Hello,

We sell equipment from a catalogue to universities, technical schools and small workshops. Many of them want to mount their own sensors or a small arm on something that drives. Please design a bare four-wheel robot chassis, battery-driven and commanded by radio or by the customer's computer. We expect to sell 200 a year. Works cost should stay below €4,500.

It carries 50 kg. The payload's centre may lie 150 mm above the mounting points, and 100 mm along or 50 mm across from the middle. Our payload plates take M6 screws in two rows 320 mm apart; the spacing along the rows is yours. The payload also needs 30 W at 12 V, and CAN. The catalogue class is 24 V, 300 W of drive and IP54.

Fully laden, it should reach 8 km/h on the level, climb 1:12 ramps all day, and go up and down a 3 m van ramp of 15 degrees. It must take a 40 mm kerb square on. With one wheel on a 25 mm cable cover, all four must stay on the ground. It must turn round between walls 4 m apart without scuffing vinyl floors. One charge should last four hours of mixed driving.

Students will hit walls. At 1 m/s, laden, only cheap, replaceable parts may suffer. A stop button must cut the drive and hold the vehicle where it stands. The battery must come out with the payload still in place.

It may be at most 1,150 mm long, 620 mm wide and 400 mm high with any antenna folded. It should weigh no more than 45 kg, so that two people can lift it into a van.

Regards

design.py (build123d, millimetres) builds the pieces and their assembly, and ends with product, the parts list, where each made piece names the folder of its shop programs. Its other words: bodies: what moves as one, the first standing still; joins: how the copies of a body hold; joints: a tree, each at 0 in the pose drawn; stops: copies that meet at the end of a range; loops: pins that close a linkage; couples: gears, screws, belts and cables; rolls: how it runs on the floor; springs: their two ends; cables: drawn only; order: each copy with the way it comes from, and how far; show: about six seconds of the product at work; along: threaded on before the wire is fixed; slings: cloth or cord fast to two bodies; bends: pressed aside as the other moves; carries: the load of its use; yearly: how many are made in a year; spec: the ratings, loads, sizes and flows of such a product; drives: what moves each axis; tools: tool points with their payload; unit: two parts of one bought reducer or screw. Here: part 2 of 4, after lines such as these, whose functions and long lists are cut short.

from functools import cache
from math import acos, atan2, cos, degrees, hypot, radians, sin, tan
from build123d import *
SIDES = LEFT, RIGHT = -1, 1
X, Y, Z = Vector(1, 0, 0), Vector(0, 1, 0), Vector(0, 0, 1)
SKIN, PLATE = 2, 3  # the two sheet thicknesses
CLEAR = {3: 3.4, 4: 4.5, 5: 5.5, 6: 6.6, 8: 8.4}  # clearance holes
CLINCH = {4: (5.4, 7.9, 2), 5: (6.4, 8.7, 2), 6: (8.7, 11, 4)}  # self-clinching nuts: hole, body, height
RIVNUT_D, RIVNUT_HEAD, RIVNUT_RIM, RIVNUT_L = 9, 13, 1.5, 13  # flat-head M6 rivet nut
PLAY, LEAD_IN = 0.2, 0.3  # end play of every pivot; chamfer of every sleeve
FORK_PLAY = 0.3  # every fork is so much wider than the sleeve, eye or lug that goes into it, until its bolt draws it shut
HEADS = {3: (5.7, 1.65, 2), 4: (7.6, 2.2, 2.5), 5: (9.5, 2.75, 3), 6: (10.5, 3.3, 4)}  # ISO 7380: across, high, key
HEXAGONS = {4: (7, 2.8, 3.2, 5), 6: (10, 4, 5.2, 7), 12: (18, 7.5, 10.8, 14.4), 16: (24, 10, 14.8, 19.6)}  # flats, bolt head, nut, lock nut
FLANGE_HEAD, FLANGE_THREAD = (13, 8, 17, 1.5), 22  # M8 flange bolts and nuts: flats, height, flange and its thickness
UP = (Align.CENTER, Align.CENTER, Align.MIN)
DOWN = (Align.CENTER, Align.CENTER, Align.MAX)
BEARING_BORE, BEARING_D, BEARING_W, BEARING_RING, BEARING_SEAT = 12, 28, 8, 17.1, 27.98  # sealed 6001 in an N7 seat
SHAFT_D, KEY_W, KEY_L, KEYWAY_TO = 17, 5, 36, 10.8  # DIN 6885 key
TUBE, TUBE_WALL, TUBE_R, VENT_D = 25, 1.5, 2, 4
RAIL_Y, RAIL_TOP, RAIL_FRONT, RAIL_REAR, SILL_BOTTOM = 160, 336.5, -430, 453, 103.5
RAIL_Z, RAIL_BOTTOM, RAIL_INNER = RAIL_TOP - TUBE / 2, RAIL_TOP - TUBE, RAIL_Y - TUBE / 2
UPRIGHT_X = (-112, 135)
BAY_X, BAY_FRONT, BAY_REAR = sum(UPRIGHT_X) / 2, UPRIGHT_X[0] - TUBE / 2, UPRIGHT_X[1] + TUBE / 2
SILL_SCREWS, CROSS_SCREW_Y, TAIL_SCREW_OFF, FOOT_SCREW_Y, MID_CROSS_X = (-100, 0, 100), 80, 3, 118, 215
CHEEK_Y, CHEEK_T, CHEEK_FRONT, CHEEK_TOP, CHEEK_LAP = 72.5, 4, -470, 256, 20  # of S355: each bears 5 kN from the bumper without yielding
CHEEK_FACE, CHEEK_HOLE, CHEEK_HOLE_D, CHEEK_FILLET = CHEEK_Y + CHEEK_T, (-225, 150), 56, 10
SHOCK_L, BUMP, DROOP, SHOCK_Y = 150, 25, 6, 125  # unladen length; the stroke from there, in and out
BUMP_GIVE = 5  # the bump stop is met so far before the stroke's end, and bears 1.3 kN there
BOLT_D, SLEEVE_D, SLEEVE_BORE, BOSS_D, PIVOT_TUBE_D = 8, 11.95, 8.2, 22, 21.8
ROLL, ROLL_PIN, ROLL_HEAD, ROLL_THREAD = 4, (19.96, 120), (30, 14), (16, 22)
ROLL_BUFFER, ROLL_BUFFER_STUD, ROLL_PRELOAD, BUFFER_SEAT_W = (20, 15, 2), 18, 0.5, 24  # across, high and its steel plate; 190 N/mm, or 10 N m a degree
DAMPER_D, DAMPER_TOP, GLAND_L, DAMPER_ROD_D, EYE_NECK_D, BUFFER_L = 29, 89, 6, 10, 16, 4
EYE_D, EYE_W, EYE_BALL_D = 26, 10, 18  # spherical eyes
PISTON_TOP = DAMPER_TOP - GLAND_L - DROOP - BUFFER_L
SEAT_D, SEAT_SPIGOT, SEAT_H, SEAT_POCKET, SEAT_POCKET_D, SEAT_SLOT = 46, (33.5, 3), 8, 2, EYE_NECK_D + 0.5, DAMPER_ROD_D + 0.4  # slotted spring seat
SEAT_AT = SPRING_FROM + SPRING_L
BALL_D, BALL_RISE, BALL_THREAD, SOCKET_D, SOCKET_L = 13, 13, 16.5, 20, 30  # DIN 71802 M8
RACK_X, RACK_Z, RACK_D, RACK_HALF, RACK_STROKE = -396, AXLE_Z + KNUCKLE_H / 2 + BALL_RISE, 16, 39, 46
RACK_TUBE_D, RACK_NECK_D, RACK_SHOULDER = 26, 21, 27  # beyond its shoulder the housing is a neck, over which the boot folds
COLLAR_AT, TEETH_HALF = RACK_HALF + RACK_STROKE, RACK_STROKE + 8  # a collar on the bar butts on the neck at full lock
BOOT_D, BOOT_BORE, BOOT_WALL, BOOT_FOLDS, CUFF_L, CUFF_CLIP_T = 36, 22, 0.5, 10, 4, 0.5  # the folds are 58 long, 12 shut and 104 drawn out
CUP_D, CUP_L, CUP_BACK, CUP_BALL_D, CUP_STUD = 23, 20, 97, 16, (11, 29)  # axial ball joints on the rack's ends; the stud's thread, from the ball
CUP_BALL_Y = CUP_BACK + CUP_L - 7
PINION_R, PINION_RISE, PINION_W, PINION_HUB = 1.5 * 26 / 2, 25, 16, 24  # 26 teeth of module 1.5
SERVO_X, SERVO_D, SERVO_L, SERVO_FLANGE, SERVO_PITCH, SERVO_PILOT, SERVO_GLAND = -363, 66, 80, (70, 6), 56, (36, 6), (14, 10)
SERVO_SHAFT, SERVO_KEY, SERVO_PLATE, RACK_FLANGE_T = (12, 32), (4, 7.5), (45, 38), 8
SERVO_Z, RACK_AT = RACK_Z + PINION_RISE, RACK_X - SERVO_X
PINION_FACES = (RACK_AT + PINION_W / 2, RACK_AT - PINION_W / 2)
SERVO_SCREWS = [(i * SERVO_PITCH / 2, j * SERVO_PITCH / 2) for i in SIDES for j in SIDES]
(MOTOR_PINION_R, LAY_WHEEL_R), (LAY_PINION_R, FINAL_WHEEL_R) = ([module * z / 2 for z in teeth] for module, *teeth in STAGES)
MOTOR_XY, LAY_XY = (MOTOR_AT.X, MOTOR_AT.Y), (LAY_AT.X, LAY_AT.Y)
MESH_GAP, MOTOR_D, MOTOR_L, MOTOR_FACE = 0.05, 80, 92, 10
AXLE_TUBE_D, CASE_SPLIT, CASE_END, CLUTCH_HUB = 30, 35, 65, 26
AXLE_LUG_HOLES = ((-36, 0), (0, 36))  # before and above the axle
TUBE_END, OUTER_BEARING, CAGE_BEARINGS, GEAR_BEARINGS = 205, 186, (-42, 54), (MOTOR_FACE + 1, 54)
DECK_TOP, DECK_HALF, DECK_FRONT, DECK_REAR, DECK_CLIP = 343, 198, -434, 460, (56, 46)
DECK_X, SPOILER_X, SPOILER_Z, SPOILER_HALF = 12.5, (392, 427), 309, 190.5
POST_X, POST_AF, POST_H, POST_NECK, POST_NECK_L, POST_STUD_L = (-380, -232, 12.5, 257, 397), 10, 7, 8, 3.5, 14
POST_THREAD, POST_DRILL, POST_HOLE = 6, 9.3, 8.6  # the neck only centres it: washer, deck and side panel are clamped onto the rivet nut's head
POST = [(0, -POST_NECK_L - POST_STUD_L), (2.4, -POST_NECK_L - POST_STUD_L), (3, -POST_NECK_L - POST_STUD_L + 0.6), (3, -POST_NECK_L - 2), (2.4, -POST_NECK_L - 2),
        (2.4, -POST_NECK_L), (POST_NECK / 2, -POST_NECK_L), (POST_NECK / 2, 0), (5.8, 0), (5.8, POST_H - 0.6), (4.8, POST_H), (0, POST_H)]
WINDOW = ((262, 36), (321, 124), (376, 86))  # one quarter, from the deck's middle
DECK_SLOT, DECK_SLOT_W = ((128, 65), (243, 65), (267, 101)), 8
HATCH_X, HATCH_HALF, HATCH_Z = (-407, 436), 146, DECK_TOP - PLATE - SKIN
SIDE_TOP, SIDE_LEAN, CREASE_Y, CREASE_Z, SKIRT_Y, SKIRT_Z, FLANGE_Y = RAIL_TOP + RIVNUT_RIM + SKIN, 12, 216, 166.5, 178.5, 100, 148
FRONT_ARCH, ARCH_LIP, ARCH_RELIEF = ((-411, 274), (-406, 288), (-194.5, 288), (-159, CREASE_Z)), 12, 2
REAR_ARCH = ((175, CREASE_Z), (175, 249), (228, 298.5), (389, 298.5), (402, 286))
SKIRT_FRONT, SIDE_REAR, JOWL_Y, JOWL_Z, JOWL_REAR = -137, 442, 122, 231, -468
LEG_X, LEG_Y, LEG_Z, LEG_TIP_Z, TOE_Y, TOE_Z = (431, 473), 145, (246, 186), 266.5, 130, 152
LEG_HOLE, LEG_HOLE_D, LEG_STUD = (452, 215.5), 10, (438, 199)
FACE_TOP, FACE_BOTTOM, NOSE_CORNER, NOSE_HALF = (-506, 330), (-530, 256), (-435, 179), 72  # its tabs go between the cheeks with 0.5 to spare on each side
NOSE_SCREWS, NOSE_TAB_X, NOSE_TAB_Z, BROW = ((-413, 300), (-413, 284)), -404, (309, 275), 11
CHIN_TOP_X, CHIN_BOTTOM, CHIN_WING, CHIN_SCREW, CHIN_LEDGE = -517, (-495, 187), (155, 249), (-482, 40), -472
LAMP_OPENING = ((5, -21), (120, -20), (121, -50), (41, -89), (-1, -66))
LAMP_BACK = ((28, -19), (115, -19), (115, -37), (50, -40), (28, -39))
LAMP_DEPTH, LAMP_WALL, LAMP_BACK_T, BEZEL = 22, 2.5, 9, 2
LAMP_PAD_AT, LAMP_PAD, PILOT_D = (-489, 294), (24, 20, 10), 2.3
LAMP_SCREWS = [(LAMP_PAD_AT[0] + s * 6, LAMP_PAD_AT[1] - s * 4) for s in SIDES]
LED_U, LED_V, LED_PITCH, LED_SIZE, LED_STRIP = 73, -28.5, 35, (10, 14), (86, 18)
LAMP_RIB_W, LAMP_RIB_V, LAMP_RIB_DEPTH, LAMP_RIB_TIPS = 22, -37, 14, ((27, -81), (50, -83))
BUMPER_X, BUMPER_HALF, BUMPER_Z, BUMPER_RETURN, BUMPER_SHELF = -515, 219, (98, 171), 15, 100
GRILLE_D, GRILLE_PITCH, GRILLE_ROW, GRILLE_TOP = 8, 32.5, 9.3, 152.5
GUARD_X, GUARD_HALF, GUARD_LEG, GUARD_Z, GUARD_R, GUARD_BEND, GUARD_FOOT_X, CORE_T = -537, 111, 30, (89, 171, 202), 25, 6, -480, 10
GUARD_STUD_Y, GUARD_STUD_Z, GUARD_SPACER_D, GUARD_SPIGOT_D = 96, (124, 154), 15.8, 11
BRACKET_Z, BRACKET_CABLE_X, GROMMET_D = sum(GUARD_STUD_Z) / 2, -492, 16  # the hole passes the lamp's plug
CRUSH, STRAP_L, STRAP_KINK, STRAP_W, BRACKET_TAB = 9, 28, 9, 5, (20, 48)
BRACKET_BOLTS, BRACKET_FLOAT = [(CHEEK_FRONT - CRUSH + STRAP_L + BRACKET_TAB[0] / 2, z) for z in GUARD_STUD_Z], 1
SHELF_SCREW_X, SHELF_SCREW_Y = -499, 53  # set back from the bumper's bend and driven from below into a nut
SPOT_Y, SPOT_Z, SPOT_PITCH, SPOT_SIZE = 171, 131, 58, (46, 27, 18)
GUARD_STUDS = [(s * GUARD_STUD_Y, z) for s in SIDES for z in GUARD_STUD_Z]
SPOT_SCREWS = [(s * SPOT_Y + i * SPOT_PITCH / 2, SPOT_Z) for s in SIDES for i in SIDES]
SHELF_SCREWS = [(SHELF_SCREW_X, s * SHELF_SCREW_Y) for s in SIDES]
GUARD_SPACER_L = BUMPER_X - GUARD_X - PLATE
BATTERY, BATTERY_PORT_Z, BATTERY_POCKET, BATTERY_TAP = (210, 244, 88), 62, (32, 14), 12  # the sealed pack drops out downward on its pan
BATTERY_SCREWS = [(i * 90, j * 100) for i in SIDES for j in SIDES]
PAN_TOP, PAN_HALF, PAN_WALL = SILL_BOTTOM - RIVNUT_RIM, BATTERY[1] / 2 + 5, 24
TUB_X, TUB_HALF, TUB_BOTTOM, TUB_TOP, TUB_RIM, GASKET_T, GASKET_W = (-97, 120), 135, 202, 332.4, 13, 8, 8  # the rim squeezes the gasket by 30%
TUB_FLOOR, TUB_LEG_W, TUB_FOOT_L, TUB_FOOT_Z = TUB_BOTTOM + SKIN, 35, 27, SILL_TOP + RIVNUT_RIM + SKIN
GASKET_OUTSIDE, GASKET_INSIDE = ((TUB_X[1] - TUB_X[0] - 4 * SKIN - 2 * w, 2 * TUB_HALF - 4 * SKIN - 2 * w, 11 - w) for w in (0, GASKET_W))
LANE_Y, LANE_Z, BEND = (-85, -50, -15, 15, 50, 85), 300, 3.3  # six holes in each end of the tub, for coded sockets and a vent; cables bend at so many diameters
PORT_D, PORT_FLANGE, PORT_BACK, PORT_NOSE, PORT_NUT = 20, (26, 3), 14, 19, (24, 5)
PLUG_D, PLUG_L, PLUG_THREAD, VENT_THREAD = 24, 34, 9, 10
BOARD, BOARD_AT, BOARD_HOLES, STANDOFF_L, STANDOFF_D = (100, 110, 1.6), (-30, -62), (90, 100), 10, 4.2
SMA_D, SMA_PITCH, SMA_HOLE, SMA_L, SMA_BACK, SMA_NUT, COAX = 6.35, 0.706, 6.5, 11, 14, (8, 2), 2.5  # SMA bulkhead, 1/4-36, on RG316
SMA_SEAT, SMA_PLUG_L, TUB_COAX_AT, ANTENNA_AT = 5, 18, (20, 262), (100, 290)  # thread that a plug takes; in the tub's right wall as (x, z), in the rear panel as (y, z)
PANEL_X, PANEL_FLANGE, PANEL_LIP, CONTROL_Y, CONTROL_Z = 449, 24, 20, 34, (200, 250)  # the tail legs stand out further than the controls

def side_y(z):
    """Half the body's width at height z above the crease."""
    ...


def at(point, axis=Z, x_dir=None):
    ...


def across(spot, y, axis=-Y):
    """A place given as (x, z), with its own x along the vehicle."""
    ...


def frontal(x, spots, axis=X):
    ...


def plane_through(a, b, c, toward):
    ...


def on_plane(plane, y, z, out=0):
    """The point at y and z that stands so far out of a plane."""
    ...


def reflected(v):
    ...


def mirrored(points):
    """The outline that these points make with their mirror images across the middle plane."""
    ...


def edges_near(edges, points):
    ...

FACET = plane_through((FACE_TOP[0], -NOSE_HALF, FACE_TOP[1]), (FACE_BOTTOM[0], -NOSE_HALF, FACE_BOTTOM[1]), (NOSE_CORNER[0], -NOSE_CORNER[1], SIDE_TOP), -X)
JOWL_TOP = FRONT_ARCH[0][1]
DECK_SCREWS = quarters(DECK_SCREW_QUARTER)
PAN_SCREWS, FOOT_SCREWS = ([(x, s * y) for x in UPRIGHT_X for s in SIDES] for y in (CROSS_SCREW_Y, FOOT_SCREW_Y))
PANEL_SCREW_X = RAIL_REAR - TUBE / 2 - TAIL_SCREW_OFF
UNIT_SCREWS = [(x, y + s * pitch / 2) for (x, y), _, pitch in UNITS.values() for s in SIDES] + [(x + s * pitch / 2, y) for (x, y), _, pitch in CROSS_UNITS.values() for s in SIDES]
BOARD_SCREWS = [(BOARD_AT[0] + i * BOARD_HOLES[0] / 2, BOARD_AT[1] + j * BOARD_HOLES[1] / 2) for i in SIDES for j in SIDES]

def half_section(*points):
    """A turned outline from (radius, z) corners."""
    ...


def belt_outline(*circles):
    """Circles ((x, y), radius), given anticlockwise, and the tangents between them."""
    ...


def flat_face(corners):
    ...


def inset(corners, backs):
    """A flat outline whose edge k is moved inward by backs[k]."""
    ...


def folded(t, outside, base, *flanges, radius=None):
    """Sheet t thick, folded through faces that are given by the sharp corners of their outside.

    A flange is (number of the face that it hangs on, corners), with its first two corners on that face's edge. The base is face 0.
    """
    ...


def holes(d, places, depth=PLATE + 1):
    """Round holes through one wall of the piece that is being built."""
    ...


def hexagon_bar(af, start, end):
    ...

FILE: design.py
# ---------------------------------------------------------------- body

@cache
def make_left_side_panel():
    """One sheet: the leaning side with both arches, a lip over the front wheel, the skirt, a jowl under the headlamp and the tail leg."""
    on_side = lambda x, z: (x, -side_y(z), z)
    brow, jowl, jowl_tip = (on_plane(FACET, -y, z, out) for y, z, out in ((side_y(SIDE_TOP), SIDE_TOP, -2.5), (side_y(JOWL_TOP), JOWL_TOP, 0), (JOWL_Y, JOWL_Z, 0)))
    knee, (leg_front, leg_rear), (leg_top, leg_low) = REAR_ARCH[-1], LEG_X, LEG_Z
    on_haunch = lambda x, z: (x, -LEG_Y - (side_y(knee[1]) - LEG_Y) * (z - leg_top) / (knee[1] - leg_top), z)
    skirt_rear, top_rear = REAR_ARCH[0][0], on_side(SIDE_REAR, SIDE_TOP)
    side = [brow, jowl, *(on_side(*p) for p in FRONT_ARCH + REAR_ARCH), on_side(SIDE_REAR, knee[1]), top_rear]
    lip = [Vector(on_side(x - s * 2 * ARCH_RELIEF, z)) for s, (x, z) in zip(SIDES, FRONT_ARCH[1:3])]
    with BuildPart() as panel:
        add(folded(SKIN, -Y, side,
                   (0, [brow, top_rear, (SIDE_REAR, -FLANGE_Y, SIDE_TOP), (brow.X, -FLANGE_Y, SIDE_TOP)]),
                   (0, [jowl, on_side(*FRONT_ARCH[0]), (JOWL_REAR, -JOWL_Y, JOWL_Z), jowl_tip]),
                   (0, [on_side(*FRONT_ARCH[-1]), on_side(*REAR_ARCH[0]), (skirt_rear, -SKIRT_Y, SKIRT_Z), (SKIRT_FRONT, -SKIRT_Y, SKIRT_Z)]),
                   (3, [(SKIRT_FRONT, -SKIRT_Y, SKIRT_Z), (skirt_rear, -SKIRT_Y, SKIRT_Z), (skirt_rear, -FLANGE_Y, SKIRT_Z), (SKIRT_FRONT, -FLANGE_Y, SKIRT_Z)]),
                   (0, [on_side(*knee), on_side(SIDE_REAR, knee[1]), on_haunch(leg_rear, LEG_TIP_Z), on_haunch(leg_rear, leg_top), on_haunch(leg_front, leg_top), on_haunch(leg_front, LEG_TIP_Z)]),
                   (5, [(leg_front, -LEG_Y, leg_top), (leg_rear, -LEG_Y, leg_top), (leg_rear, -LEG_Y, leg_low), (leg_front, -LEG_Y, leg_low)]),
                   (6, [(leg_front, -LEG_Y, leg_low), (leg_rear, -LEG_Y, leg_low), (leg_rear - 3, -TOE_Y, TOE_Z), (leg_front + 3, -TOE_Y, TOE_Z)]),
                   (0, [*lip, *(p + Y * ARCH_LIP for p in lip[::-1])])))
        holes(CLEAR[6] + 0.4, [(BAY_X + x, -RAIL_Y, SKIRT_Z) for x in SILL_SCREWS])
        holes(CLEAR[6] + 1, [(x, -RAIL_Y, SIDE_TOP) for x in POST_X])
        holes(LEG_HOLE_D, [across(LEG_HOLE, -LEG_Y)])
        holes(4, [across(LEG_STUD, -LEG_Y)])  # for a flush stud
    return panel.part


@cache
def make_right_side_panel():
    with BuildPart() as panel:
        add(mirror(make_left_side_panel(), Plane.XZ, mode=Mode.PRIVATE))
    return panel.part


@cache
def make_nose():
    """The flat face, the bonnet with a brow over each lamp, two tabs to the frame and a ledge for the chin."""
    top, corner = Vector(FACE_TOP[0], -NOSE_HALF, FACE_TOP[1]), Vector(NOSE_CORNER[0], -NOSE_CORNER[1], SIDE_TOP)
    bottom, other = Vector(FACE_BOTTOM[0], -NOSE_HALF, FACE_BOTTOM[1]), lambda points: [reflected(p) for p in points]
    corner -= (corner - top) * 0.035  # stops short of the side panel
    start = top + (corner - top) * 0.06
    brow = [start, corner, *(FACET.from_local_coords((FACET.to_local_coords(p).X, -BROW, 0)) for p in (corner, start))]
    on_edge = lambda z: top + (bottom - top) * ((top.Z - z) / (top.Z - bottom.Z))
    tab = [*(on_edge(z) for z in NOSE_TAB_Z), *(Vector(NOSE_TAB_X, -NOSE_HALF, z) for z in NOSE_TAB_Z[::-1])]
    ledge = NOSE_HALF - 12
    with BuildPart() as nose:
        add(folded(SKIN, -X, mirrored([top, bottom]),
                   (0, [top, *other([top, corner]), corner]), (1, brow), (1, other(brow)), (0, tab), (0, other(tab)),
                   (0, [(bottom.X, -ledge, bottom.Z), (bottom.X, ledge, bottom.Z), (CHIN_LEDGE, ledge, bottom.Z), (CHIN_LEDGE, -ledge, bottom.Z)])))
        holes(CLINCH[5][0], [across(spot, s * NOSE_HALF) for spot in NOSE_SCREWS for s in SIDES])
        holes(CLINCH[5][0], [(CHIN_SCREW[0], s * CHIN_SCREW[1], bottom.Z) for s in SIDES])
        holes(CLEAR[3], [across(spot, s * NOSE_HALF) for spot in LAMP_SCREWS for s in SIDES])
    return nose.part


@cache
def make_chin():
    top, bottom = Vector(CHIN_TOP_X, -NOSE_HALF, FACE_BOTTOM[1]), Vector(CHIN_BOTTOM[0], -NOSE_HALF, CHIN_BOTTOM[1])
    cheek = plane_through(top, bottom, (-452, -CHIN_WING[0], CHIN_WING[1]), -X)
    start = top + (bottom - top) * 0.1
    wing = [start, bottom, *(on_plane(cheek, -y, z) for y, z in ((128, 200), (140, 208), (CHIN_WING[0], CHIN_WING[1] - 1), (JOWL_Y - 2, JOWL_Z - 3), (JOWL_Y - 5, start.Z)))]
    ledge = NOSE_HALF - 12
    with BuildPart() as chin:
        add(folded(SKIN, -X, mirrored([top, bottom]), (0, wing), (0, [reflected(p) for p in wing]),
                   (0, [(top.X, -ledge, top.Z), (top.X, ledge, top.Z), (CHIN_LEDGE, ledge, top.Z), (CHIN_LEDGE, -ledge, top.Z)])))
        holes(CLEAR[5], [(CHIN_SCREW[0], s * CHIN_SCREW[1], top.Z) for s in SIDES])
    return chin.part


def lamp_section(corners, depth, grow=0):
    return flat_face([p + Z * depth for p in inset([Vector(p) for p in corners], dict.fromkeys(range(len(corners)), -grow))])


@cache
def make_left_lamp_housing():
    """On the corner facet: a bezel, a recess with two slanted ribs and three windows, and a pad that is screwed to the nose's tab."""
    local, gap, back = Location(FACET).inverse(), SKIN + 0.6, -LAMP_DEPTH - LAMP_BACK_T
    side = plane_through((0, -CREASE_Y, CREASE_Z), (1, -CREASE_Y, CREASE_Z), (0, -side_y(SIDE_TOP), SIDE_TOP), Y)
    jowl = plane_through((0, -JOWL_Y, JOWL_Z), (1, -JOWL_Y, JOWL_Z), (0, -side_y(JOWL_TOP), JOWL_TOP), Z)
    with BuildPart() as housing:
        with BuildSketch() as bezel:
            Polygon((-8, -BROW - 0.6), (150, -BROW - 0.6), (150, -50), (43, -106), (-18, -74))
            fillet(edges_near(bezel.vertices(), [(43, -106)]), 20)
        extrude(amount=BEZEL, both=True)
        loft([lamp_section(LAMP_OPENING, -BEZEL, LAMP_WALL), lamp_section(LAMP_BACK, -LAMP_DEPTH - 2, LAMP_WALL + 1), lamp_section(LAMP_BACK, back, LAMP_WALL + 1)], ruled=True)
        for plane in (side.offset(gap), jowl.offset(gap), Plane.XZ.offset(NOSE_HALF + 0.5)):
            split(bisect_by=Plane(local * Location(plane)), keep=Keep.TOP)
        with Locations(local * across(LAMP_PAD_AT, -NOSE_HALF)):
            Box(*LAMP_PAD, align=UP)
        with BuildPart(mode=Mode.SUBTRACT):
            loft([lamp_section(LAMP_OPENING, BEZEL, 0.5), lamp_section(LAMP_OPENING, -BEZEL), lamp_section(LAMP_BACK, -LAMP_DEPTH)], ruled=True)
            for s, (tip_u, tip_v) in zip(SIDES, LAMP_RIB_TIPS):
                root = LED_U + s * LED_PITCH / 2
                sections = ((root, LAMP_RIB_W, LAMP_RIB_V, LAMP_RIB_DEPTH), (tip_u, 3, tip_v, BEZEL + 0.5))
                loft([flat_face([(u + i * wide / 2, v, z) for i, z in ((-1, -deep), (1, -deep), (1, back), (-1, back))]) for u, wide, v, deep in sections], ruled=True, mode=Mode.SUBTRACT)
        with BuildSketch(Plane.XY.offset(back)):
            with Locations((LED_U, LED_V)), GridLocations(LED_PITCH, 0, 3, 1):
                RectangleRounded(LED_SIZE[0] + 0.8, LED_SIZE[1] + 0.8, 2)
        extrude(amount=LAMP_BACK_T + 0.5, mode=Mode.SUBTRACT)
        holes(PILOT_D, [(LED_U + s * LED_PITCH / 2, LED_V, back) for s in SIDES], LAMP_BACK_T - 1.5)
        holes(PILOT_D, [local * across(spot, -NOSE_HALF) for spot in LAMP_SCREWS], LAMP_PAD[2] - 1.5)
    return housing.part


@cache
def make_right_lamp_housing():
    with BuildPart() as housing:
        add(mirror(make_left_lamp_housing(), Plane.YZ, mode=Mode.PRIVATE))
    return housing.part


@cache
def make_deck():
    """Black top plate with an I-shaped window and four slots; its tail folds down into a spoiler."""
    ear_top, ear_low = SPOILER_X
    relief = [(ear_top - PLATE, DECK_HALF), (ear_top - PLATE, DECK_HALF - 9.5), (ear_top, DECK_HALF - 9.5)]  # bend relief
    half = [(DECK_FRONT, DECK_HALF - DECK_CLIP[1]), (DECK_FRONT + DECK_CLIP[0], DECK_HALF), *relief, (ear_top, DECK_HALF), (DECK_REAR, DECK_HALF)]
    ears = [(0, [(ear_top, s * DECK_HALF, DECK_TOP), (DECK_REAR - 7.5, s * DECK_HALF, DECK_TOP), (DECK_REAR - 1, s * (DECK_HALF - 2.25), DECK_TOP - 10.2),
                 (DECK_REAR - 2, s * SPOILER_HALF, SPOILER_Z), (ear_low, s * SPOILER_HALF, SPOILER_Z)]) for s in SIDES]
    lip = SPOILER_HALF - PLATE - 1.5
    with BuildPart() as deck:
        add(folded(PLATE, Z, mirrored([(x, y, DECK_TOP) for x, y in half]), *ears,
                   (0, [(DECK_REAR, -lip, DECK_TOP), (DECK_REAR, lip, DECK_TOP), (DECK_REAR, lip, SPOILER_Z), (DECK_REAR, -lip, SPOILER_Z)])))
        with BuildSketch(Plane.XY.offset(DECK_TOP).shift_origin((DECK_X, 0, DECK_TOP))) as cut:
            Polygon((0, 0), (WINDOW[-1][0], 0), *WINDOW[::-1], (0, WINDOW[0][1]))
            for a, b in zip(DECK_SLOT, DECK_SLOT[1:]):
                SlotCenterPoint((Vector(a) + Vector(b)) / 2, b, DECK_SLOT_W)
            mirror(about=Plane.XZ)
            mirror(about=Plane.YZ)
            fillet([v for v in cut.vertices() if (round(abs(v.X)), round(abs(v.Y))) in WINDOW], 3)
        extrude(amount=-PLATE, mode=Mode.SUBTRACT)
        holes(CLEAR[5], [(x, y, DECK_TOP) for x, y in DECK_SCREWS])
        holes(POST_HOLE, [(x, s * RAIL_Y, DECK_TOP) for x in POST_X for s in SIDES])
    return deck.part


@cache
def make_hatch():
    with BuildPart() as hatch:
        with BuildSketch():
            with Locations((sum(HATCH_X) / 2, 0)):
                RectangleRounded(HATCH_X[1] - HATCH_X[0], 2 * HATCH_HALF, 6)
            with Locations(*DECK_SCREWS):
                Circle(CLINCH[5][0] / 2, mode=Mode.SUBTRACT)
        extrude(amount=SKIN)
    return hatch.part


@cache
def make_post():
    """Holds the deck down and offers the payload an M6 thread."""
    with BuildPart() as post:
        revolve(half_section(*POST), Axis.Z)
        add(hexagon_bar(POST_AF, POST[0][1], POST_H), mode=Mode.INTERSECT)
        revolve(half_section((0, POST_H), (3, POST_H), (3, POST_H - POST_THREAD), (2.5, POST_H - POST_THREAD), (2.5, POST_H - POST_DRILL + 1.5), (0, POST_H - POST_DRILL)), Axis.Z, mode=Mode.SUBTRACT)
    return post.part


@cache
def make_rear_panel():
    """Closes the tail between the side panels, and carries the main switch, the stop button, two sockets and the antenna. Its lower lip takes a blow on the button."""
    top, bottom, half, lip = RAIL_BOTTOM - RIVNUT_RIM, TOE_Z + 2, LEG_Y - SKIN, TOE_Y - 8
    low, high = LEG_STUD[1] - 9, LEG_STUD[1] + 9
    wing = [(side_y(z) - 2 * SKIN, z) for z in (top, REAR_ARCH[-1][1] + 2)]
    outline = [*wing, (half - 1, LEG_Z[0] + 2), (half - 1, high + 2), (half - 6, high + 2), (half - 6, high), (half, high), (half, low), (half - 6, low), (half - 6, low - 2), (TOE_Y - SKIN, bottom)]
    flanges = [(0, [(PANEL_X, -y, z), (PANEL_X, y, z), (PANEL_X - wide, y, z), (PANEL_X - wide, -y, z)]) for y, z, wide in ((half - 1, top, PANEL_FLANGE), (lip, bottom, PANEL_LIP))]
    tabs = [(0, [(PANEL_X, s * half, low), (PANEL_X, s * half, high), (LEG_X[0] + 1, s * half, high), (LEG_X[0] + 1, s * half, low)]) for s in SIDES]
    with BuildPart() as panel:
        add(folded(SKIN, X, mirrored([(PANEL_X, y, z) for y, z in outline]), *tabs, *flanges))
        holes(CLEAR[6], [(PANEL_SCREW_X, s * CROSS_SCREW_Y, top) for s in SIDES])
        holes(CLEAR[4] + 0.5, [across(LEG_STUD, s * half) for s in SIDES])
        holes(22.5, [at((PANEL_X, -CONTROL_Y, z), X) for z in CONTROL_Z])
        holes(16.3, [at((PANEL_X, CONTROL_Y, z), X) for z in CONTROL_Z])
        holes(SMA_HOLE, frontal(PANEL_X, [ANTENNA_AT]))
    return panel.part


# ---------------------------------------------------------------- bumper


@cache
def make_bumper():
    low, top = BUMPER_Z
    back, end = BUMPER_X + BUMPER_RETURN, BUMPER_HALF - 8
    shelf = mirrored([(BUMPER_X, end, top), (back, end, top), (CHEEK_FRONT, BUMPER_SHELF, top)])
    ends = [(0, [(BUMPER_X, s * BUMPER_HALF, low), (BUMPER_X, s * BUMPER_HALF, top - 8), (back, s * BUMPER_HALF, top - 8), (back, s * BUMPER_HALF, low)]) for s in SIDES]
    grille = [((k - (3 + row % 2) / 2) * GRILLE_PITCH, GRILLE_TOP - row * GRILLE_ROW) for row in range(6) for k in range(4 + row % 2)]
    with BuildPart() as bumper:
        add(folded(PLATE, -X, mirrored([(BUMPER_X, BUMPER_HALF, low), (BUMPER_X, BUMPER_HALF, top)]), (0, shelf[-1:] + shelf[:-1]), *ends))
        holes(GRILLE_D, frontal(BUMPER_X, grille + [(s * SPOT_Y, SPOT_Z) for s in SIDES]))
        holes(CLEAR[6], frontal(BUMPER_X, GUARD_STUDS))
        holes(CLINCH[4][0], frontal(BUMPER_X, SPOT_SCREWS))
        holes(CLINCH[6][0], [(x, y, top) for x, y in SHELF_SCREWS])
        with BuildSketch(Plane.XY.offset(top)):
            with Locations(*((BUMPER_X + 17, s * 135) for s in SIDES)):
                SlotOverall(44, 8, rotation=90)
            with Locations(*((CHEEK_FRONT, s * (CHEEK_Y + CHEEK_T / 2)) for s in SIDES)):  # the cheeks enter these notches as the brackets fold
                RectangleRounded(2 * CRUSH - 4, 2 * CHEEK_T, 2)
        extrude(amount=-PLATE, mode=Mode.SUBTRACT)
    return bumper.part


@cache
def make_bumper_bracket():
    """About the middle of its foot's outer corner, with the foot toward +y and a ledge for the bumper's shelf toward -y. Turned over, it serves the other side.

    Two straps join it to the tab that is bolted to the cheek. They fold in a collision, and the bracket is then replaced.
    """
    face, high = BUMPER_X + PLATE, BUMPER_Z[1] - 2 * PLATE - BRACKET_Z
    foot, screw = GUARD_STUD_Y + 12 - CHEEK_FACE, (SHELF_SCREW_X - face, SHELF_SCREW_Y - CHEEK_FACE)
    near, far, tip, low = 2 * PLATE + 1, CHEEK_FRONT - CRUSH - face, screw[1] - 10, high - PLATE
    edge = [(far, high - 2 * PLATE), (far + STRAP_L / 2, high - 2 * PLATE - STRAP_KINK), (far + STRAP_L, high - 2 * PLATE)]
    ledges = [(0, [(x, y, s * high) for x, y in ((near, 0), (far, 0), (far, -9), (screw[0] + 9, tip), (near - 2, tip), (near - 2, -12), (near, -9))]) for s in SIDES]
    with BuildPart() as bracket:
        add(folded(PLATE, -Y, [(0, 0, -high), (far, 0, -high), (far, 0, high), (0, 0, high)], (0, [(0, 0, -low), (0, 0, low), (0, foot, low), (0, foot, -low)]), *ledges))
        with BuildSketch(Plane.XZ):
            Polygon(*edge, *((x, -z) for x, z in edge[::-1]))
            with Locations((far + STRAP_L, 0)):
                Rectangle(*BRACKET_TAB, align=(Align.MIN, Align.CENTER))
            with BuildSketch(mode=Mode.SUBTRACT) as window:
                Polygon(*((x, z - STRAP_W) for x, z in edge), *((x, STRAP_W - z) for x, z in edge[::-1]))
                fillet(window.vertices(), 2)
        extrude(amount=-PLATE)
        fillet(bracket.edges().filter_by(Axis.Y).group_by(Axis.X)[-1] + bracket.edges().filter_by(Axis.X).group_by(Axis.Y)[-1], 5)
        holes(CLEAR[6], [across((x - face, z - BRACKET_Z), 0) for x, z in BRACKET_BOLTS])
        holes(GROMMET_D, [across((BRACKET_CABLE_X - face, 0), 0)])
        with BuildSketch(Plane.YZ), Locations(*((GUARD_STUD_Y - CHEEK_FACE, z - BRACKET_Z) for z in GUARD_STUD_Z)):
            SlotCenterToCenter(2 * BRACKET_FLOAT, CLEAR[6])  # these slots and the next take up the scatter of the cheeks' spacing
        extrude(amount=PLATE, mode=Mode.SUBTRACT)
        with BuildSketch(), Locations(screw):
            SlotCenterToCenter(2 * BRACKET_FLOAT, CLEAR[6], rotation=90)
        extrude(amount=high + PLATE, both=True, mode=Mode.SUBTRACT)
    return bracket.part


def guard_outline(x, low):
    inner = GUARD_HALF - GUARD_LEG
    return mirrored([(x, GUARD_HALF, GUARD_Z[2]), (x, GUARD_HALF, low), (x, inner, low), (x, inner, GUARD_Z[1])])


def round_guard(edges, x):
    fillet(edges_near(edges().filter_by(Axis.X), [(x, s * GUARD_HALF, GUARD_Z[2]) for s in SIDES]), GUARD_R)
    fillet(edges_near(edges().filter_by(Axis.X), [(x, s * (GUARD_HALF - GUARD_LEG), GUARD_Z[1]) for s in SIDES]), 8)

@cache
def make_guard():
    """An inverted U whose legs curl back under the bumper."""
    low, inner = GUARD_Z[0], GUARD_HALF - GUARD_LEG
    feet = [(0, [(GUARD_X, s * inner, low), (GUARD_X, s * GUARD_HALF, low), (GUARD_FOOT_X, s * GUARD_HALF, low), (GUARD_FOOT_X, s * inner, low)]) for s in SIDES]
    with BuildPart() as guard:
        add(folded(PLATE, -X, guard_outline(GUARD_X, low), *feet, radius=GUARD_BEND))
        round_guard(guard.edges, GUARD_X)
        fillet(guard.edges().filter_by(Axis.Z).group_by(Axis.X)[-1], 8)
        holes(6, frontal(GUARD_X, GUARD_STUDS))
    return guard.part


@cache
def make_guard_core():
    """Gives the guard its depth and takes the knocks."""
    x = GUARD_X + PLATE
    with BuildPart() as core:
        extrude(flat_face(guard_outline(x, GUARD_Z[0] + PLATE + GUARD_BEND)), CORE_T, dir=X)
        round_guard(core.edges, x)
        holes(GUARD_SPIGOT_D + 0.5, frontal(x, GUARD_STUDS), CORE_T)
    return core.part


@cache
def make_guard_spacer():
    """Its spigot passes through the core, so that the stud clamps steel on steel."""
    half = GUARD_SPACER_L / 2
    with BuildPart() as spacer:
        add(turned((CLEAR[6] / 2, -half), (GUARD_SPACER_D / 2, -half), (GUARD_SPACER_D / 2, half - CORE_T), (GUARD_SPIGOT_D / 2, half - CORE_T), (GUARD_SPIGOT_D / 2, half), (CLEAR[6] / 2, half)))
        ends = spacer.edges().filter_by(GeomType.CIRCLE).group_by(Axis.Z)
        chamfer(ends[0] + ends[-1], LEAD_IN)
    return spacer.part


# ---------------------------------------------------------------- tub and battery pan

@cache
def make_tub():
    front, rear = TUB_X[0] + SKIN, TUB_X[1] - SKIN
    strip = lambda a, b: [(front, *a), (rear, *a), (rear, *b), (front, *b)]
    walls = [(0, strip((s * TUB_HALF, TUB_BOTTOM), (s * TUB_HALF, TUB_TOP))) for s in SIDES]
    rims = [(k, strip((s * TUB_HALF, TUB_TOP), (s * (TUB_HALF - TUB_RIM), TUB_TOP))) for k, s in enumerate(SIDES, 1)]
    with BuildPart() as tub:
        add(folded(SKIN, -Z, strip((-TUB_HALF, TUB_BOTTOM), (TUB_HALF, TUB_BOTTOM)), *walls, *rims))
        holes(4, [(x, y, TUB_BOTTOM) for x, y in UNIT_SCREWS])  # for flush studs
        holes(STANDOFF_D, [(x, y, TUB_BOTTOM) for x, y in BOARD_SCREWS])
        holes(SMA_HOLE, [across(TUB_COAX_AT, TUB_HALF)])
    return tub.part


@cache
def make_tub_end():
    """Its outside lies at x = 0 and looks toward -x, and it stands on two legs. Two ears close the ends of the tub's rims; the reliefs beside them are welded shut."""
    rim, leg = TUB_HALF - TUB_RIM - 0.3, TUB_HALF - TUB_LEG_W
    ear, arch = TUB_HALF - rim - SKIN / 2, TUB_BOTTOM - 3
    feet = [(0, [(x, s * y, TUB_FOOT_Z) for x, y in ((0, leg), (0, TUB_HALF), (-TUB_FOOT_L, TUB_HALF), (-TUB_FOOT_L, leg))]) for s in SIDES]
    with BuildPart() as end:
        add(folded(SKIN, -X, mirrored([(0, leg, arch), (0, leg, TUB_FOOT_Z), (0, TUB_HALF, TUB_FOOT_Z), (0, TUB_HALF, TUB_TOP)]),
                   (0, [(0, -rim, TUB_TOP), (0, rim, TUB_TOP), (TUB_RIM, rim, TUB_TOP), (TUB_RIM, -rim, TUB_TOP)]), *feet))
        with Locations(*((SKIN / 2, s * (TUB_HALF - ear / 2), TUB_TOP) for s in SIDES)):
            Box(SKIN, ear, 2 * SKIN, align=DOWN)
        fillet(edges_near(end.edges().filter_by(Axis.X), [(0, s * y, z) for s in SIDES for y, z in ((TUB_HALF, TUB_TOP), (leg, arch))]), 2 * SKIN)
        holes(PORT_D + 0.3, frontal(0, [(y, LANE_Z) for y in LANE_Y]))
        holes(CLEAR[6] + 1, [(UPRIGHT_X[0] - TUB_X[0], s * FOOT_SCREW_Y, TUB_FOOT_Z) for s in SIDES])
    return end.part


@cache
def make_gasket():
    with BuildPart() as gasket:
        with BuildSketch():
            RectangleRounded(*GASKET_OUTSIDE)
            RectangleRounded(*GASKET_INSIDE, mode=Mode.SUBTRACT)
        extrude(amount=GASKET_T)
    return gasket.part


@cache
def make_battery_pan():
    """About the middle of its underside. The pack is screwed to it, and both come down when four screws with locking patches are undone."""
    end, wall = (BAY_REAR - BAY_FRONT) / 2, BATTERY[0] / 2
    outline = [(-end, PAN_HALF - 22, 0), (-wall, PAN_HALF - 8, 0), (-wall, PAN_HALF, 0), (wall, PAN_HALF, 0), (wall, PAN_HALF - 8, 0), (end, PAN_HALF - 22, 0)]
    walls = [(0, [(x, s * PAN_HALF, z) for x, z in ((-wall, 0), (wall, 0), (wall, PAN_WALL), (-wall, PAN_WALL))]) for s in SIDES]
    with BuildPart() as pan:
        add(folded(SKIN, -Z, mirrored(outline), *walls))
        holes(CLEAR[6] + 1, [(x - BAY_X, y) for x, y in PAN_SCREWS])
        holes(CLEAR[6], BATTERY_SCREWS)
    return pan.part


@cache
def make_control_board():
    with BuildPart() as board:
        with BuildSketch():
            Rectangle(*BOARD[:2])
            with GridLocations(*BOARD_HOLES, 2, 2):
                Circle(1.6, mode=Mode.SUBTRACT)
        extrude(amount=BOARD[2])
    return board.part


# ---------------------------------------------------------------- standard parts


def turned(*points):
    with BuildPart() as piece:
        revolve(half_section(*points), Axis.Z)
    return piece.part


def barrel(d, bore, start, end):
    return turned((bore / 2, start), (d / 2, start), (d / 2, end), (bore / 2, end))


@cache
def make_button_screw(d, length):
    head, high, key = HEADS[d]
    with BuildPart() as screw:
        add(turned((0, -length), (d / 2, -length), (d / 2, 0), (head / 2, 0), (head / 2, 0.15 * high), (0.42 * head, 0.55 * high), (0.22 * head, high), (0, high)))
        add(hexagon_bar(key, 0.4 * high, high), mode=Mode.SUBTRACT)
    return screw.part


@cache
def make_tapping_screw():
    return turned((0, -9.5), (0.3, -9.5), (1.45, -7.2), (1.45, 0), (2.75, 0), (2.75, 1.4), (1.8, 2.4), (0, 2.4))


@cache
def make_bolt(d, length):
    with BuildPart() as bolt:
        add(hexagon_bar(HEXAGONS[d][0], 0, HEXAGONS[d][1]))
        Cylinder(d / 2, length, align=DOWN)
    return bolt.part


@cache
def make_cap_screw():
    with BuildPart() as screw:
        add(turned((0, -16), (2.5, -16), (2.5, 0), (4.25, 0), (4.25, 4.5), (3.85, 5), (0, 5)))
        add(hexagon_bar(4, 2.25, 5), mode=Mode.SUBTRACT)
    return screw.part


def flange_head():
    af, high, flange, thick = FLANGE_HEAD
    with BuildPart() as head:
        add(hexagon_bar(af, 0, high))
        add(turned((0, 0), (flange / 2, 0), (flange / 2, thick), (af / 2 - 0.5, 2 * thick), (0, 2 * thick)))
    return head.part


@cache
def make_flange_bolt(length):
    with BuildPart() as bolt:
        add(flange_head())
        Cylinder(BOLT_D / 2, length, align=DOWN)
    return bolt.part


@cache
def make_flange_nut():
    with BuildPart() as nut:
        add(flange_head())
        Hole(BOLT_D / 2)
    return nut.part


@cache
def make_roll_pin():
    """From under its head."""
    (d, length), (head, high), (m, thread) = ROLL_PIN, ROLL_HEAD, ROLL_THREAD
    with BuildPart() as pin:
        add(turned((0, -length - thread), (m / 2, -length - thread), (m / 2, -length), (d / 2 - 0.3, -length), (d / 2, 0.5 - length), (d / 2, 0), (head / 2, 0),
                   (head / 2, high - 1), (head / 2 - 1, high), (0, high)))
        add(hexagon_bar(10, high / 2, high), mode=Mode.SUBTRACT)
    return pin.part


@cache
def make_nut(d, af, high):
    with BuildPart() as nut:
        add(hexagon_bar(af, 0, high))
        Hole(d / 2)
    return nut.part


@cache
def make_lock_nut(d):
    af, _, body, high = HEXAGONS[d]
    with BuildPart() as nut:
        add(make_nut(d, af, body))
        add(turned((d / 2, body), (0.47 * af, body), (0.4 * af, high), (d / 2, high)))
    return nut.part


@cache
def make_washer(bore, d, thick):
    return barrel(d, bore, 0, thick)


@cache
def make_clinch_nut(d):
    shank, body, high = CLINCH[d]
    return turned((d / 2, -0.9), (shank / 2, -0.9), (shank / 2, 0), (body / 2, 0), (body / 2, high), (d / 2, high))


@cache
def make_blind_nut():
    """A self-clinching nut with a closed end."""
    shank, body, high = CLINCH[5]
    return turned((2.5, -0.9), (shank / 2, -0.9), (shank / 2, 0), (body / 2, 0), (body / 2, high), (shank / 2, high), (shank / 2, 10), (0, 10), (0, 8), (2.5, 6.1))


@cache
def make_cable_clip():
    """A tie on a split, barbed stem, from the face that it is pushed into."""
    drop, stem, barb = RAIL_BOTTOM - LANE_Z, VENT_D / 2 - 0.1, TUBE_WALL + 0.1
    with BuildPart() as clip:
        add(turned((0, 6 - drop), (2.5, 6 - drop), (2.5, -1.5), (5, -1.5), (5, 0), (stem, 0), (stem, barb), (stem + 0.45, barb), (1.2, barb + 3), (0, barb + 3)))
        Box(12, 1.6, 11, mode=Mode.SUBTRACT)
        add(at((0, 0, -drop), X) * barrel(13, 10, -2.5, 2.5))
    return clip.part


@cache
def make_stud(d, length):
    return barrel(d, 0, 0, length)


@cache
def make_standoff():
    """Closed at the foot."""
    r = STANDOFF_D / 2
    return turned((0, 0), (r, 0), (r, STANDOFF_L), (1.5, STANDOFF_L), (1.5, STANDOFF_L - 6), (0, STANDOFF_L - 7))


@cache
def make_rivet_nut():
    return turned((3, -RIVNUT_L), (RIVNUT_D / 2, -RIVNUT_L), (RIVNUT_D / 2, 0), (RIVNUT_HEAD / 2, 0), (RIVNUT_HEAD / 2, RIVNUT_RIM), (3, RIVNUT_RIM))


@cache
def make_bush(bore, d, length, flange, rim):
    return turned((bore / 2, rim - length), (d / 2, rim - length), (d / 2, 0), (flange / 2, 0), (flange / 2, rim), (bore / 2, rim))


@cache
def make_inner_ring():
    return barrel(BEARING_RING, BEARING_BORE, 0, BEARING_W)


@cache
def make_outer_ring():
    return barrel(BEARING_D, BEARING_RING + 0.1, 0, BEARING_W)


@cache
def make_key():
    with BuildPart() as key:
        with BuildSketch(Plane.YZ.offset(SHAFT_D / 2 - 3)):
            SlotOverall(KEY_L, KEY_W, rotation=90)
        extrude(amount=KEY_W)
    return key.part


@cache
def make_grommet():
    r, half = GROMMET_D / 2, PLATE / 2
    return turned((2.5, half + 2), (r + 2, half + 2), (r + 2, half), (r, half), (r, -half), (r + 0.6, -half), (r - 0.5, -half - 3), (2.5, -half - 3))


@cache
def make_port():
    """A bulkhead socket, from the face of its flange; it goes in from the inside, with its lead on it."""
    r, (flange, thick) = PORT_D / 2, PORT_FLANGE
    return turned((0, -PORT_BACK), (r - 2, -PORT_BACK), (r - 2, -thick), (flange / 2, -thick), (flange / 2, 0), (r, 0), (r, PORT_NOSE), (0, PORT_NOSE))


@cache
def make_plug():
    """From the face that meets its socket."""
    r, tail = PLUG_D / 2, PLUG_L - PLUG_THREAD
    return turned((0, 0), (PORT_D / 2, 0), (PORT_D / 2, -PLUG_THREAD), (r, -PLUG_THREAD), (r, 5), (r - 2, 6), (r - 2, tail - 6), (r - 4, tail), (0, tail))


@cache
def make_vent():
    """A screw-in membrane vent, from the face of its flange; it goes in from the outside."""
    r, (flange, thick) = PORT_D / 2, PORT_FLANGE
    return turned((0, -3 * thick), (flange / 2 - 2, -3 * thick), (flange / 2, -2 * thick), (flange / 2, 0), (r, 0), (r, VENT_THREAD), (0, VENT_THREAD))


@cache
def make_coax_socket():
    """An SMA bulkhead jack, from the face of its flange, in which its O-ring lies; it goes in from the inside, with its lead on it."""
    with BuildPart() as socket:
        add(turned((0, -SMA_BACK), (2.2, -SMA_BACK), (2.2, 0), (SMA_D / 2, 0), (SMA_D / 2, SMA_L), (0, SMA_L)))
        add(hexagon_bar(11, -2.5, 0))
    return socket.part


def sma_coupling():
    """The nut of an SMA plug, from the face that meets its socket."""
    with BuildPart() as coupling:
        add(hexagon_bar(SMA_NUT[0], -SMA_SEAT, 2))
        Cylinder(SMA_D / 2, SMA_SEAT, align=DOWN, mode=Mode.SUBTRACT)
    return coupling.part


@cache
def make_coax_plug():
    with BuildPart() as plug:
        add(sma_coupling())
        Cylinder(2.2, SMA_PLUG_L - SMA_SEAT, align=UP)
    return plug.part


# ---------------------------------------------------------------- bought units

@cache
def make_ball_stud():
    """From the ball's centre."""
    with BuildPart() as stud:
        Sphere(BALL_D / 2)
        add(turned((0, -BALL_RISE - BALL_THREAD), (BOLT_D / 2, -BALL_RISE - BALL_THREAD), (BOLT_D / 2, -10), (3, -8), (3, 0), (0, 0)))
        add(hexagon_bar(11, -BALL_RISE, -10))
    return stud.part


@cache
def make_ball_socket():
    """From the ball's centre, with its shank along x."""
    with BuildPart() as socket:
        add(turned((0, -5), (SOCKET_D / 2 - 2, -5), (SOCKET_D / 2, -3), (SOCKET_D / 2, 7), (SOCKET_D / 2 - 3, 10), (0, 10)))
        add(at((0, 0, 0), X) * turned((0, 0), (4.8, 0), (4.8, 12), (6.5, 15), (6.5, SOCKET_L), (BOLT_D / 2, SOCKET_L), (BOLT_D / 2, 16), (0, 16)))
        Sphere(BALL_D / 2 + 0.04, mode=Mode.SUBTRACT)
        Cylinder(5.7, 6, align=DOWN, mode=Mode.SUBTRACT)
    return socket.part


@cache
def make_rack_stud():
    """From the ball's centre."""
    with BuildPart() as stud:
        Sphere(CUP_BALL_D / 2)
        Cylinder(BOLT_D / 2, CUP_STUD[1], align=UP)
    return stud.part


def damper_eye(z):
    """The ring round an eye's ball, on the damper's part that is being built."""
    with Locations((0, 0, z)):
        Cylinder(EYE_D / 2, EYE_W, rotation=(90, 0, 0))
        Sphere(EYE_BALL_D / 2 + 0.03, mode=Mode.SUBTRACT)


@cache
def make_eye_ball():
    """With a flared spacer on each side."""
    half = (TUBE - FORK_PLAY) / 2
    with BuildPart() as ball:
        Sphere(EYE_BALL_D / 2)
        add(turned((0, -half), (7.5, -half), (8, 0.5 - half), (8, 2 - half), (6, 5 - half), (6, half - 5), (8, half - 2), (8, half - 0.5), (7.5, half), (0, half)))
        Hole(SLEEVE_BORE / 2)
    return ball.part


@cache
def make_damper_body():
    """From the lower eye."""
    gland, r, foot = DAMPER_TOP - GLAND_L, DAMPER_D / 2, EYE_D / 2 - 3
    with BuildPart() as body:
        add(turned((0, foot), (EYE_W / 2, foot), (EYE_NECK_D / 2, 14), (r, 19), (r, DAMPER_TOP - 1), (r - 1, DAMPER_TOP), (5.03, DAMPER_TOP), (5.03, gland), (11, gland), (11, 30), (0, 30)))
        damper_eye(0)
    return body.part


@cache
def make_preload_collar():
    """Runs on the damper's thread, and is wound back to fit the spring."""
    r, spigot = DAMPER_D / 2, SEAT_SPIGOT[0] / 2
    with BuildPart() as collar:
        add(turned((r, -6), (SEAT_D / 2, -6), (SEAT_D / 2, 0), (spigot, 0), (spigot, 4), (r, 4)))
        with Locations((0, 0, -3)), PolarLocations(SEAT_D / 2, 8):
            Box(4, 4, 8, mode=Mode.SUBTRACT)
    return collar.part


@cache
def make_damper_rod():
    neck, head, r = SEAT_AT + SEAT_H - SEAT_POCKET, SHOCK_L - EYE_D / 2 + 3, DAMPER_ROD_D / 2
    with BuildPart() as rod:
        add(turned((0, PISTON_TOP - 10), (10.97, PISTON_TOP - 10), (10.97, PISTON_TOP), (r, PISTON_TOP), (r, neck), (EYE_NECK_D / 2, neck), (EYE_NECK_D / 2, head - 4), (EYE_W / 2, head), (0, head)))
        with Locations((0, 0, neck)):  # a nose under the neck lies in the seat's slot
            Box(r + 1, DAMPER_ROD_D, SEAT_POCKET, align=(Align.MIN, Align.CENTER, Align.MAX))
        damper_eye(SHOCK_L)
    return rod.part


@cache
def make_rebound_buffer():
    return barrel(20, DAMPER_ROD_D, PISTON_TOP, PISTON_TOP + BUFFER_L)


@cache
def make_bump_stop():
    low, top = DAMPER_TOP + BUMP - BUMP_GIVE, SEAT_AT - SEAT_SPIGOT[1]
    return turned((DAMPER_ROD_D / 2, low), (10, low), (13, top), (DAMPER_ROD_D / 2, top))


@cache
def make_roll_buffer():
    """From the face that lies on its seat; the stud and its plate are bonded in."""
    d, high, plate = ROLL_BUFFER
    return turned((0, -high), (d / 2 - 1, -high), (d / 2, 1 - high), (d / 2, -plate), (0, -plate))


@cache
def make_buffer_stud():
    d, _, plate = ROLL_BUFFER
    return turned((0, -plate), (d / 2, -plate), (d / 2, 0), (3, 0), (3, ROLL_BUFFER_STUD), (0, ROLL_BUFFER_STUD))


# Servo and rack are drawn about the pinion's axis from the servo's mounting face, with z toward the tail and y up.


def square_flange(start, thick):
    with BuildPart() as flange:
        with BuildSketch(Plane.XY.offset(start)):
            RectangleRounded(SERVO_FLANGE[0], SERVO_FLANGE[0], 7)
        extrude(amount=thick)
    return flange.part


@cache
def make_servo_case():
    """A planetary gear and a brushless motor behind a square flange; the lead leaves on the axis."""
    r, (pilot, long), (gland, out) = SERVO_D / 2, SERVO_PILOT, SERVO_GLAND
    with BuildPart() as case:
        add(square_flange(0, SERVO_FLANGE[1]))
        add(turned((0, -long), (pilot / 2 - 0.5, -long), (pilot / 2, 0.5 - long), (pilot / 2, 1), (r, 1), (r, 46), (r - 2, 47), (r - 2, SERVO_L - 2), (r - 4, SERVO_L),
                   (gland / 2, SERVO_L), (gland / 2, SERVO_L + out), (0, SERVO_L + out)))
        add(turned((0, -long), (12.54, -long), (12.54, 7.9), (24, 7.9), (24, 16.1), (12.54, 16.1), (12.54, 30), (0, 30)), mode=Mode.SUBTRACT)
        holes(CLEAR[5], SERVO_SCREWS, SERVO_FLANGE[1] + 1)
    return case.part


@cache
def make_servo_output():
    """The planets' carrier, with its shaft and a DIN 6885 key."""
    (d, length), (wide, high), face = SERVO_SHAFT, SERVO_KEY, -SERVO_PILOT[1]
    with BuildPart() as output:
        add(turned((0, -length), (d / 2 - 0.5, -length), (d / 2, 0.5 - length), (d / 2, face), (12.5, face), (12.5, 8), (23.5, 8), (23.5, 16), (12.5, 16), (12.5, 29), (0, 29)))
        with BuildSketch(Plane.XZ), Locations((0, (face - length) / 2)):
            SlotOverall(20, wide, rotation=90)
        extrude(amount=-high)
    return output.part


@cache
def make_rack_pinion():
    """At its pitch circle."""
    r, hub, bore, (back, front) = PINION_R - MESH_GAP, PINION_HUB / 2, SERVO_SHAFT[0] / 2 + 0.02, PINION_FACES
    with BuildPart() as pinion:
        add(turned((bore, front), (r, front), (r, back), (hub, back), (hub, -SERVO_PILOT[1] - 1), (bore, -SERVO_PILOT[1] - 1)))
        Box(SERVO_KEY[0] + 0.04, SERVO_KEY[1] + 0.2, -front, align=(Align.CENTER, Align.MIN, Align.MAX), mode=Mode.SUBTRACT)
    return pinion.part


@cache
def make_rack_housing():
    (back, front), room, hub, pilot, seat = PINION_FACES, PINION_R + 2, PINION_HUB / 2 + 0.03, SERVO_PILOT[0] / 2 + 0.03, -SERVO_PILOT[1] - 0.5
    with BuildPart() as housing:
        add(square_flange(-PLATE - RACK_FLANGE_T, RACK_FLANGE_T))
        add(barrel(2 * PINION_R + 9, 0, RACK_AT - RACK_D / 2 - 5, -PLATE))
        with Locations(at((0, -PINION_RISE, RACK_AT), X)):
            Cylinder(RACK_TUBE_D / 2, 2 * RACK_SHOULDER)
            Cylinder(RACK_NECK_D / 2, 2 * RACK_HALF)
            Cylinder(RACK_D / 2 + 0.03, 2 * RACK_HALF, mode=Mode.SUBTRACT)
        add(turned((0, front - 0.1), (room, front - 0.1), (room, back + 0.1), (hub, back + 0.1), (hub, seat), (pilot, seat), (pilot, 0), (0, 0)), mode=Mode.SUBTRACT)
        holes(5, [(x, y, -PLATE) for x, y in SERVO_SCREWS], RACK_FLANGE_T)
    return housing.part


@cache
def make_rack_bar():
    """About its middle, along z, with its pitch line as a flat toward +x. Each end has a collar for its boot, and a cup that holds a ball."""
    r, mouth = RACK_D / 2, CUP_BACK + CUP_L
    with BuildPart() as bar:
        add(turned((0, 0), (r, 0), (r, CUP_BACK), (CUP_D / 2, CUP_BACK), (CUP_D / 2, mouth - 1), (CUP_D / 2 - 1, mouth), (7.8, mouth), (0, CUP_BALL_Y)))
        add(barrel(RACK_NECK_D, 0, COLLAR_AT, COLLAR_AT + CUFF_L))
        with Locations((0, 0, CUP_BALL_Y)):
            Sphere(CUP_BALL_D / 2 + 0.04, mode=Mode.SUBTRACT)
        mirror(about=Plane.XY)
        with Locations((PINION_RISE - PINION_R, 0, 0)):
            Box(RACK_D, RACK_D, 2 * TEETH_HALF, align=(Align.MIN, Align.CENTER, Align.CENTER), mode=Mode.SUBTRACT)
    return bar.part


@cache
def make_rack_boot():
    """From the rack's middle. Its cuffs sit on the housing and on the bar's collar, so the teeth never leave it; both boots breathe into each other along the teeth."""
    pitch, end = (COLLAR_AT - RACK_SHOULDER) / BOOT_FOLDS / 2, COLLAR_AT + CUFF_L
    folds = [((BOOT_D / 2 - 2 * BOOT_WALL if k % 2 else BOOT_BORE / 2), RACK_SHOULDER + k * pitch) for k in range(1, 2 * BOOT_FOLDS)]
    inner, outer = [(RACK_TUBE_D / 2, RACK_SHOULDER - CUFF_L), (RACK_TUBE_D / 2, RACK_SHOULDER)], [(RACK_NECK_D / 2, COLLAR_AT), (RACK_NECK_D / 2, end)]
    inside = inner + folds + outer
    return turned(*inside, *((r + 2 * BOOT_WALL, z) for r, z in inside[::-1]))


@cache
def make_boot_clip(seat):
    bore = seat + 4 * BOOT_WALL
    return barrel(bore + 2 * CUFF_CLIP_T, bore, 0.5, CUFF_L - 0.5)


# The transaxle's parts are drawn with z along the axle, toward the right wheel; gears stand at their pitch circles.


def gear_outline(grow):
    return belt_outline(((0, 0), 48 + grow), (MOTOR_XY, MOTOR_D / 2 - 4 + grow), (LAY_XY, 33 + grow))


def axle_tube(s, start):
    """Tube, mounting lug and bearing housing of one side."""
    with BuildPart() as tube:
        add(turned(*((r, s * z) for r, z in ((0, start), (24, start), (AXLE_TUBE_D / 2, start + 14), (AXLE_TUBE_D / 2, OUTER_BEARING - 5), (24, OUTER_BEARING - 4), (24, TUBE_END), (0, TUBE_END)))))
        with BuildPart():
            lug = extrude(Pos(0, 0, s * RAIL_Y) * belt_outline(((0, 0), AXLE_TUBE_D / 2 + 1.5), *(((x, -z), 11) for x, z in AXLE_LUG_HOLES)), (TUBE - FORK_PLAY) / 2, both=True)
            chamfer([edge for face in lug.faces().filter_by(Axis.Z) for edge in face.edges()], 1)
        holes(CLEAR[BOLT_D], [(x, -z, s * RAIL_Y) for x, z in AXLE_LUG_HOLES], TUBE)
    return tube.part


def axle_bore(s, seat):
    return turned(*((r, s * z) for r, z in ((0, 0), (17, 0), (17, seat), (21, seat), (21, seat + 9), (11.5, seat + 9), (11.5, OUTER_BEARING), (20, OUTER_BEARING),
                                            (20, OUTER_BEARING + 12), (17.5, OUTER_BEARING + 12), (17.5, TUBE_END), (0, TUBE_END))))


def case_flange(start, end):
    with BuildPart() as flange:
        with BuildSketch(Plane.XY.offset(start)):
            with Locations((54, 0), (18, 51), (18, -51), (-48, 39), (-123, -18), (-62, -69)):
                Circle(7)
        extrude(amount=end - start)
    return flange.part


@cache
def make_gear_case():
    with BuildPart() as case:
        extrude(Pos(0, 0, MOTOR_FACE) * gear_outline(4), CASE_SPLIT - MOTOR_FACE)
        add(case_flange(CASE_SPLIT - 8, CASE_SPLIT))
        add(turned((0, -46), (28, -46), (38, -30), (38, MOTOR_FACE), (0, MOTOR_FACE)))
        add(axle_tube(LEFT, 46))
        extrude(Pos(0, 0, MOTOR_FACE + 9) * gear_outline(0), CASE_SPLIT, mode=Mode.SUBTRACT)
        add(turned((0, -33), (27, -33), (34, -26), (34, CASE_SPLIT), (0, CASE_SPLIT)), mode=Mode.SUBTRACT)
        add(axle_bore(LEFT, -CAGE_BEARINGS[0] - 9), mode=Mode.SUBTRACT)
        for xy in (MOTOR_XY, LAY_XY):
            add(Pos(*xy) * barrel(22, 0, GEAR_BEARINGS[0] + 1, CASE_SPLIT), mode=Mode.SUBTRACT)
        holes(14, [(*MOTOR_XY, MOTOR_FACE)])
    return case.part


@cache
def make_gear_cover():
    with BuildPart() as cover:
        extrude(Pos(0, 0, CASE_SPLIT) * gear_outline(4), CASE_END - CASE_SPLIT)
        add(case_flange(CASE_SPLIT, CASE_SPLIT + 8))
        add(axle_tube(RIGHT, CASE_END))
        extrude(Pos(0, 0, CASE_SPLIT) * gear_outline(0), GEAR_BEARINGS[1] - CASE_SPLIT, mode=Mode.SUBTRACT)
        add(axle_bore(RIGHT, CAGE_BEARINGS[1]), mode=Mode.SUBTRACT)
        add(Pos(*LAY_XY) * barrel(22, 0, CASE_SPLIT, GEAR_BEARINGS[1] + 7), mode=Mode.SUBTRACT)
    return cover.part


@cache
def make_differential():
    """Cage of a self-locking differential, with the final gear and, in its middle, the driver that both dog clutches sit in."""
    left, right = CAGE_BEARINGS
    with BuildPart() as cage:
        add(turned((8.55, left + 0.5), (12.5, left + 0.5), (12.5, left + 9), (15, left + 9), (15, -30), (25, -30), (31, -24), (31, 21), (FINAL_WHEEL_R, 21), (FINAL_WHEEL_R, 35), (15, 35),
                   (15, right), (12.5, right), (12.5, right + 8.5), (8.55, right + 8.5), (8.55, 22), (27, 22), (27, 3), (15, 3), (15, -3), (27, -3), (27, -22), (8.55, -22)))
    return cage.part


@cache
def make_dog_clutch():
    """Splined on its half shaft and sprung into the driver; in a bend one of the two rides out: the outer under drive, the inner under braking, so that the loaded outer wheel brakes.

    At rest both hold."""
    return barrel(46, CLUTCH_HUB, 3.1, 13)


@cache
def make_layshaft():
    (a, b), pinion, wheel = GEAR_BEARINGS, LAY_PINION_R - MESH_GAP, LAY_WHEEL_R - MESH_GAP
    return turned((0, a + 1.5), (4, a + 1.5), (4, a + 8), (6, a + 8), (6, 20), (pinion, 20), (pinion, 37), (wheel, 37), (wheel, 49), (6, 49), (6, b), (4, b), (4, b + 6.5), (0, b + 6.5))
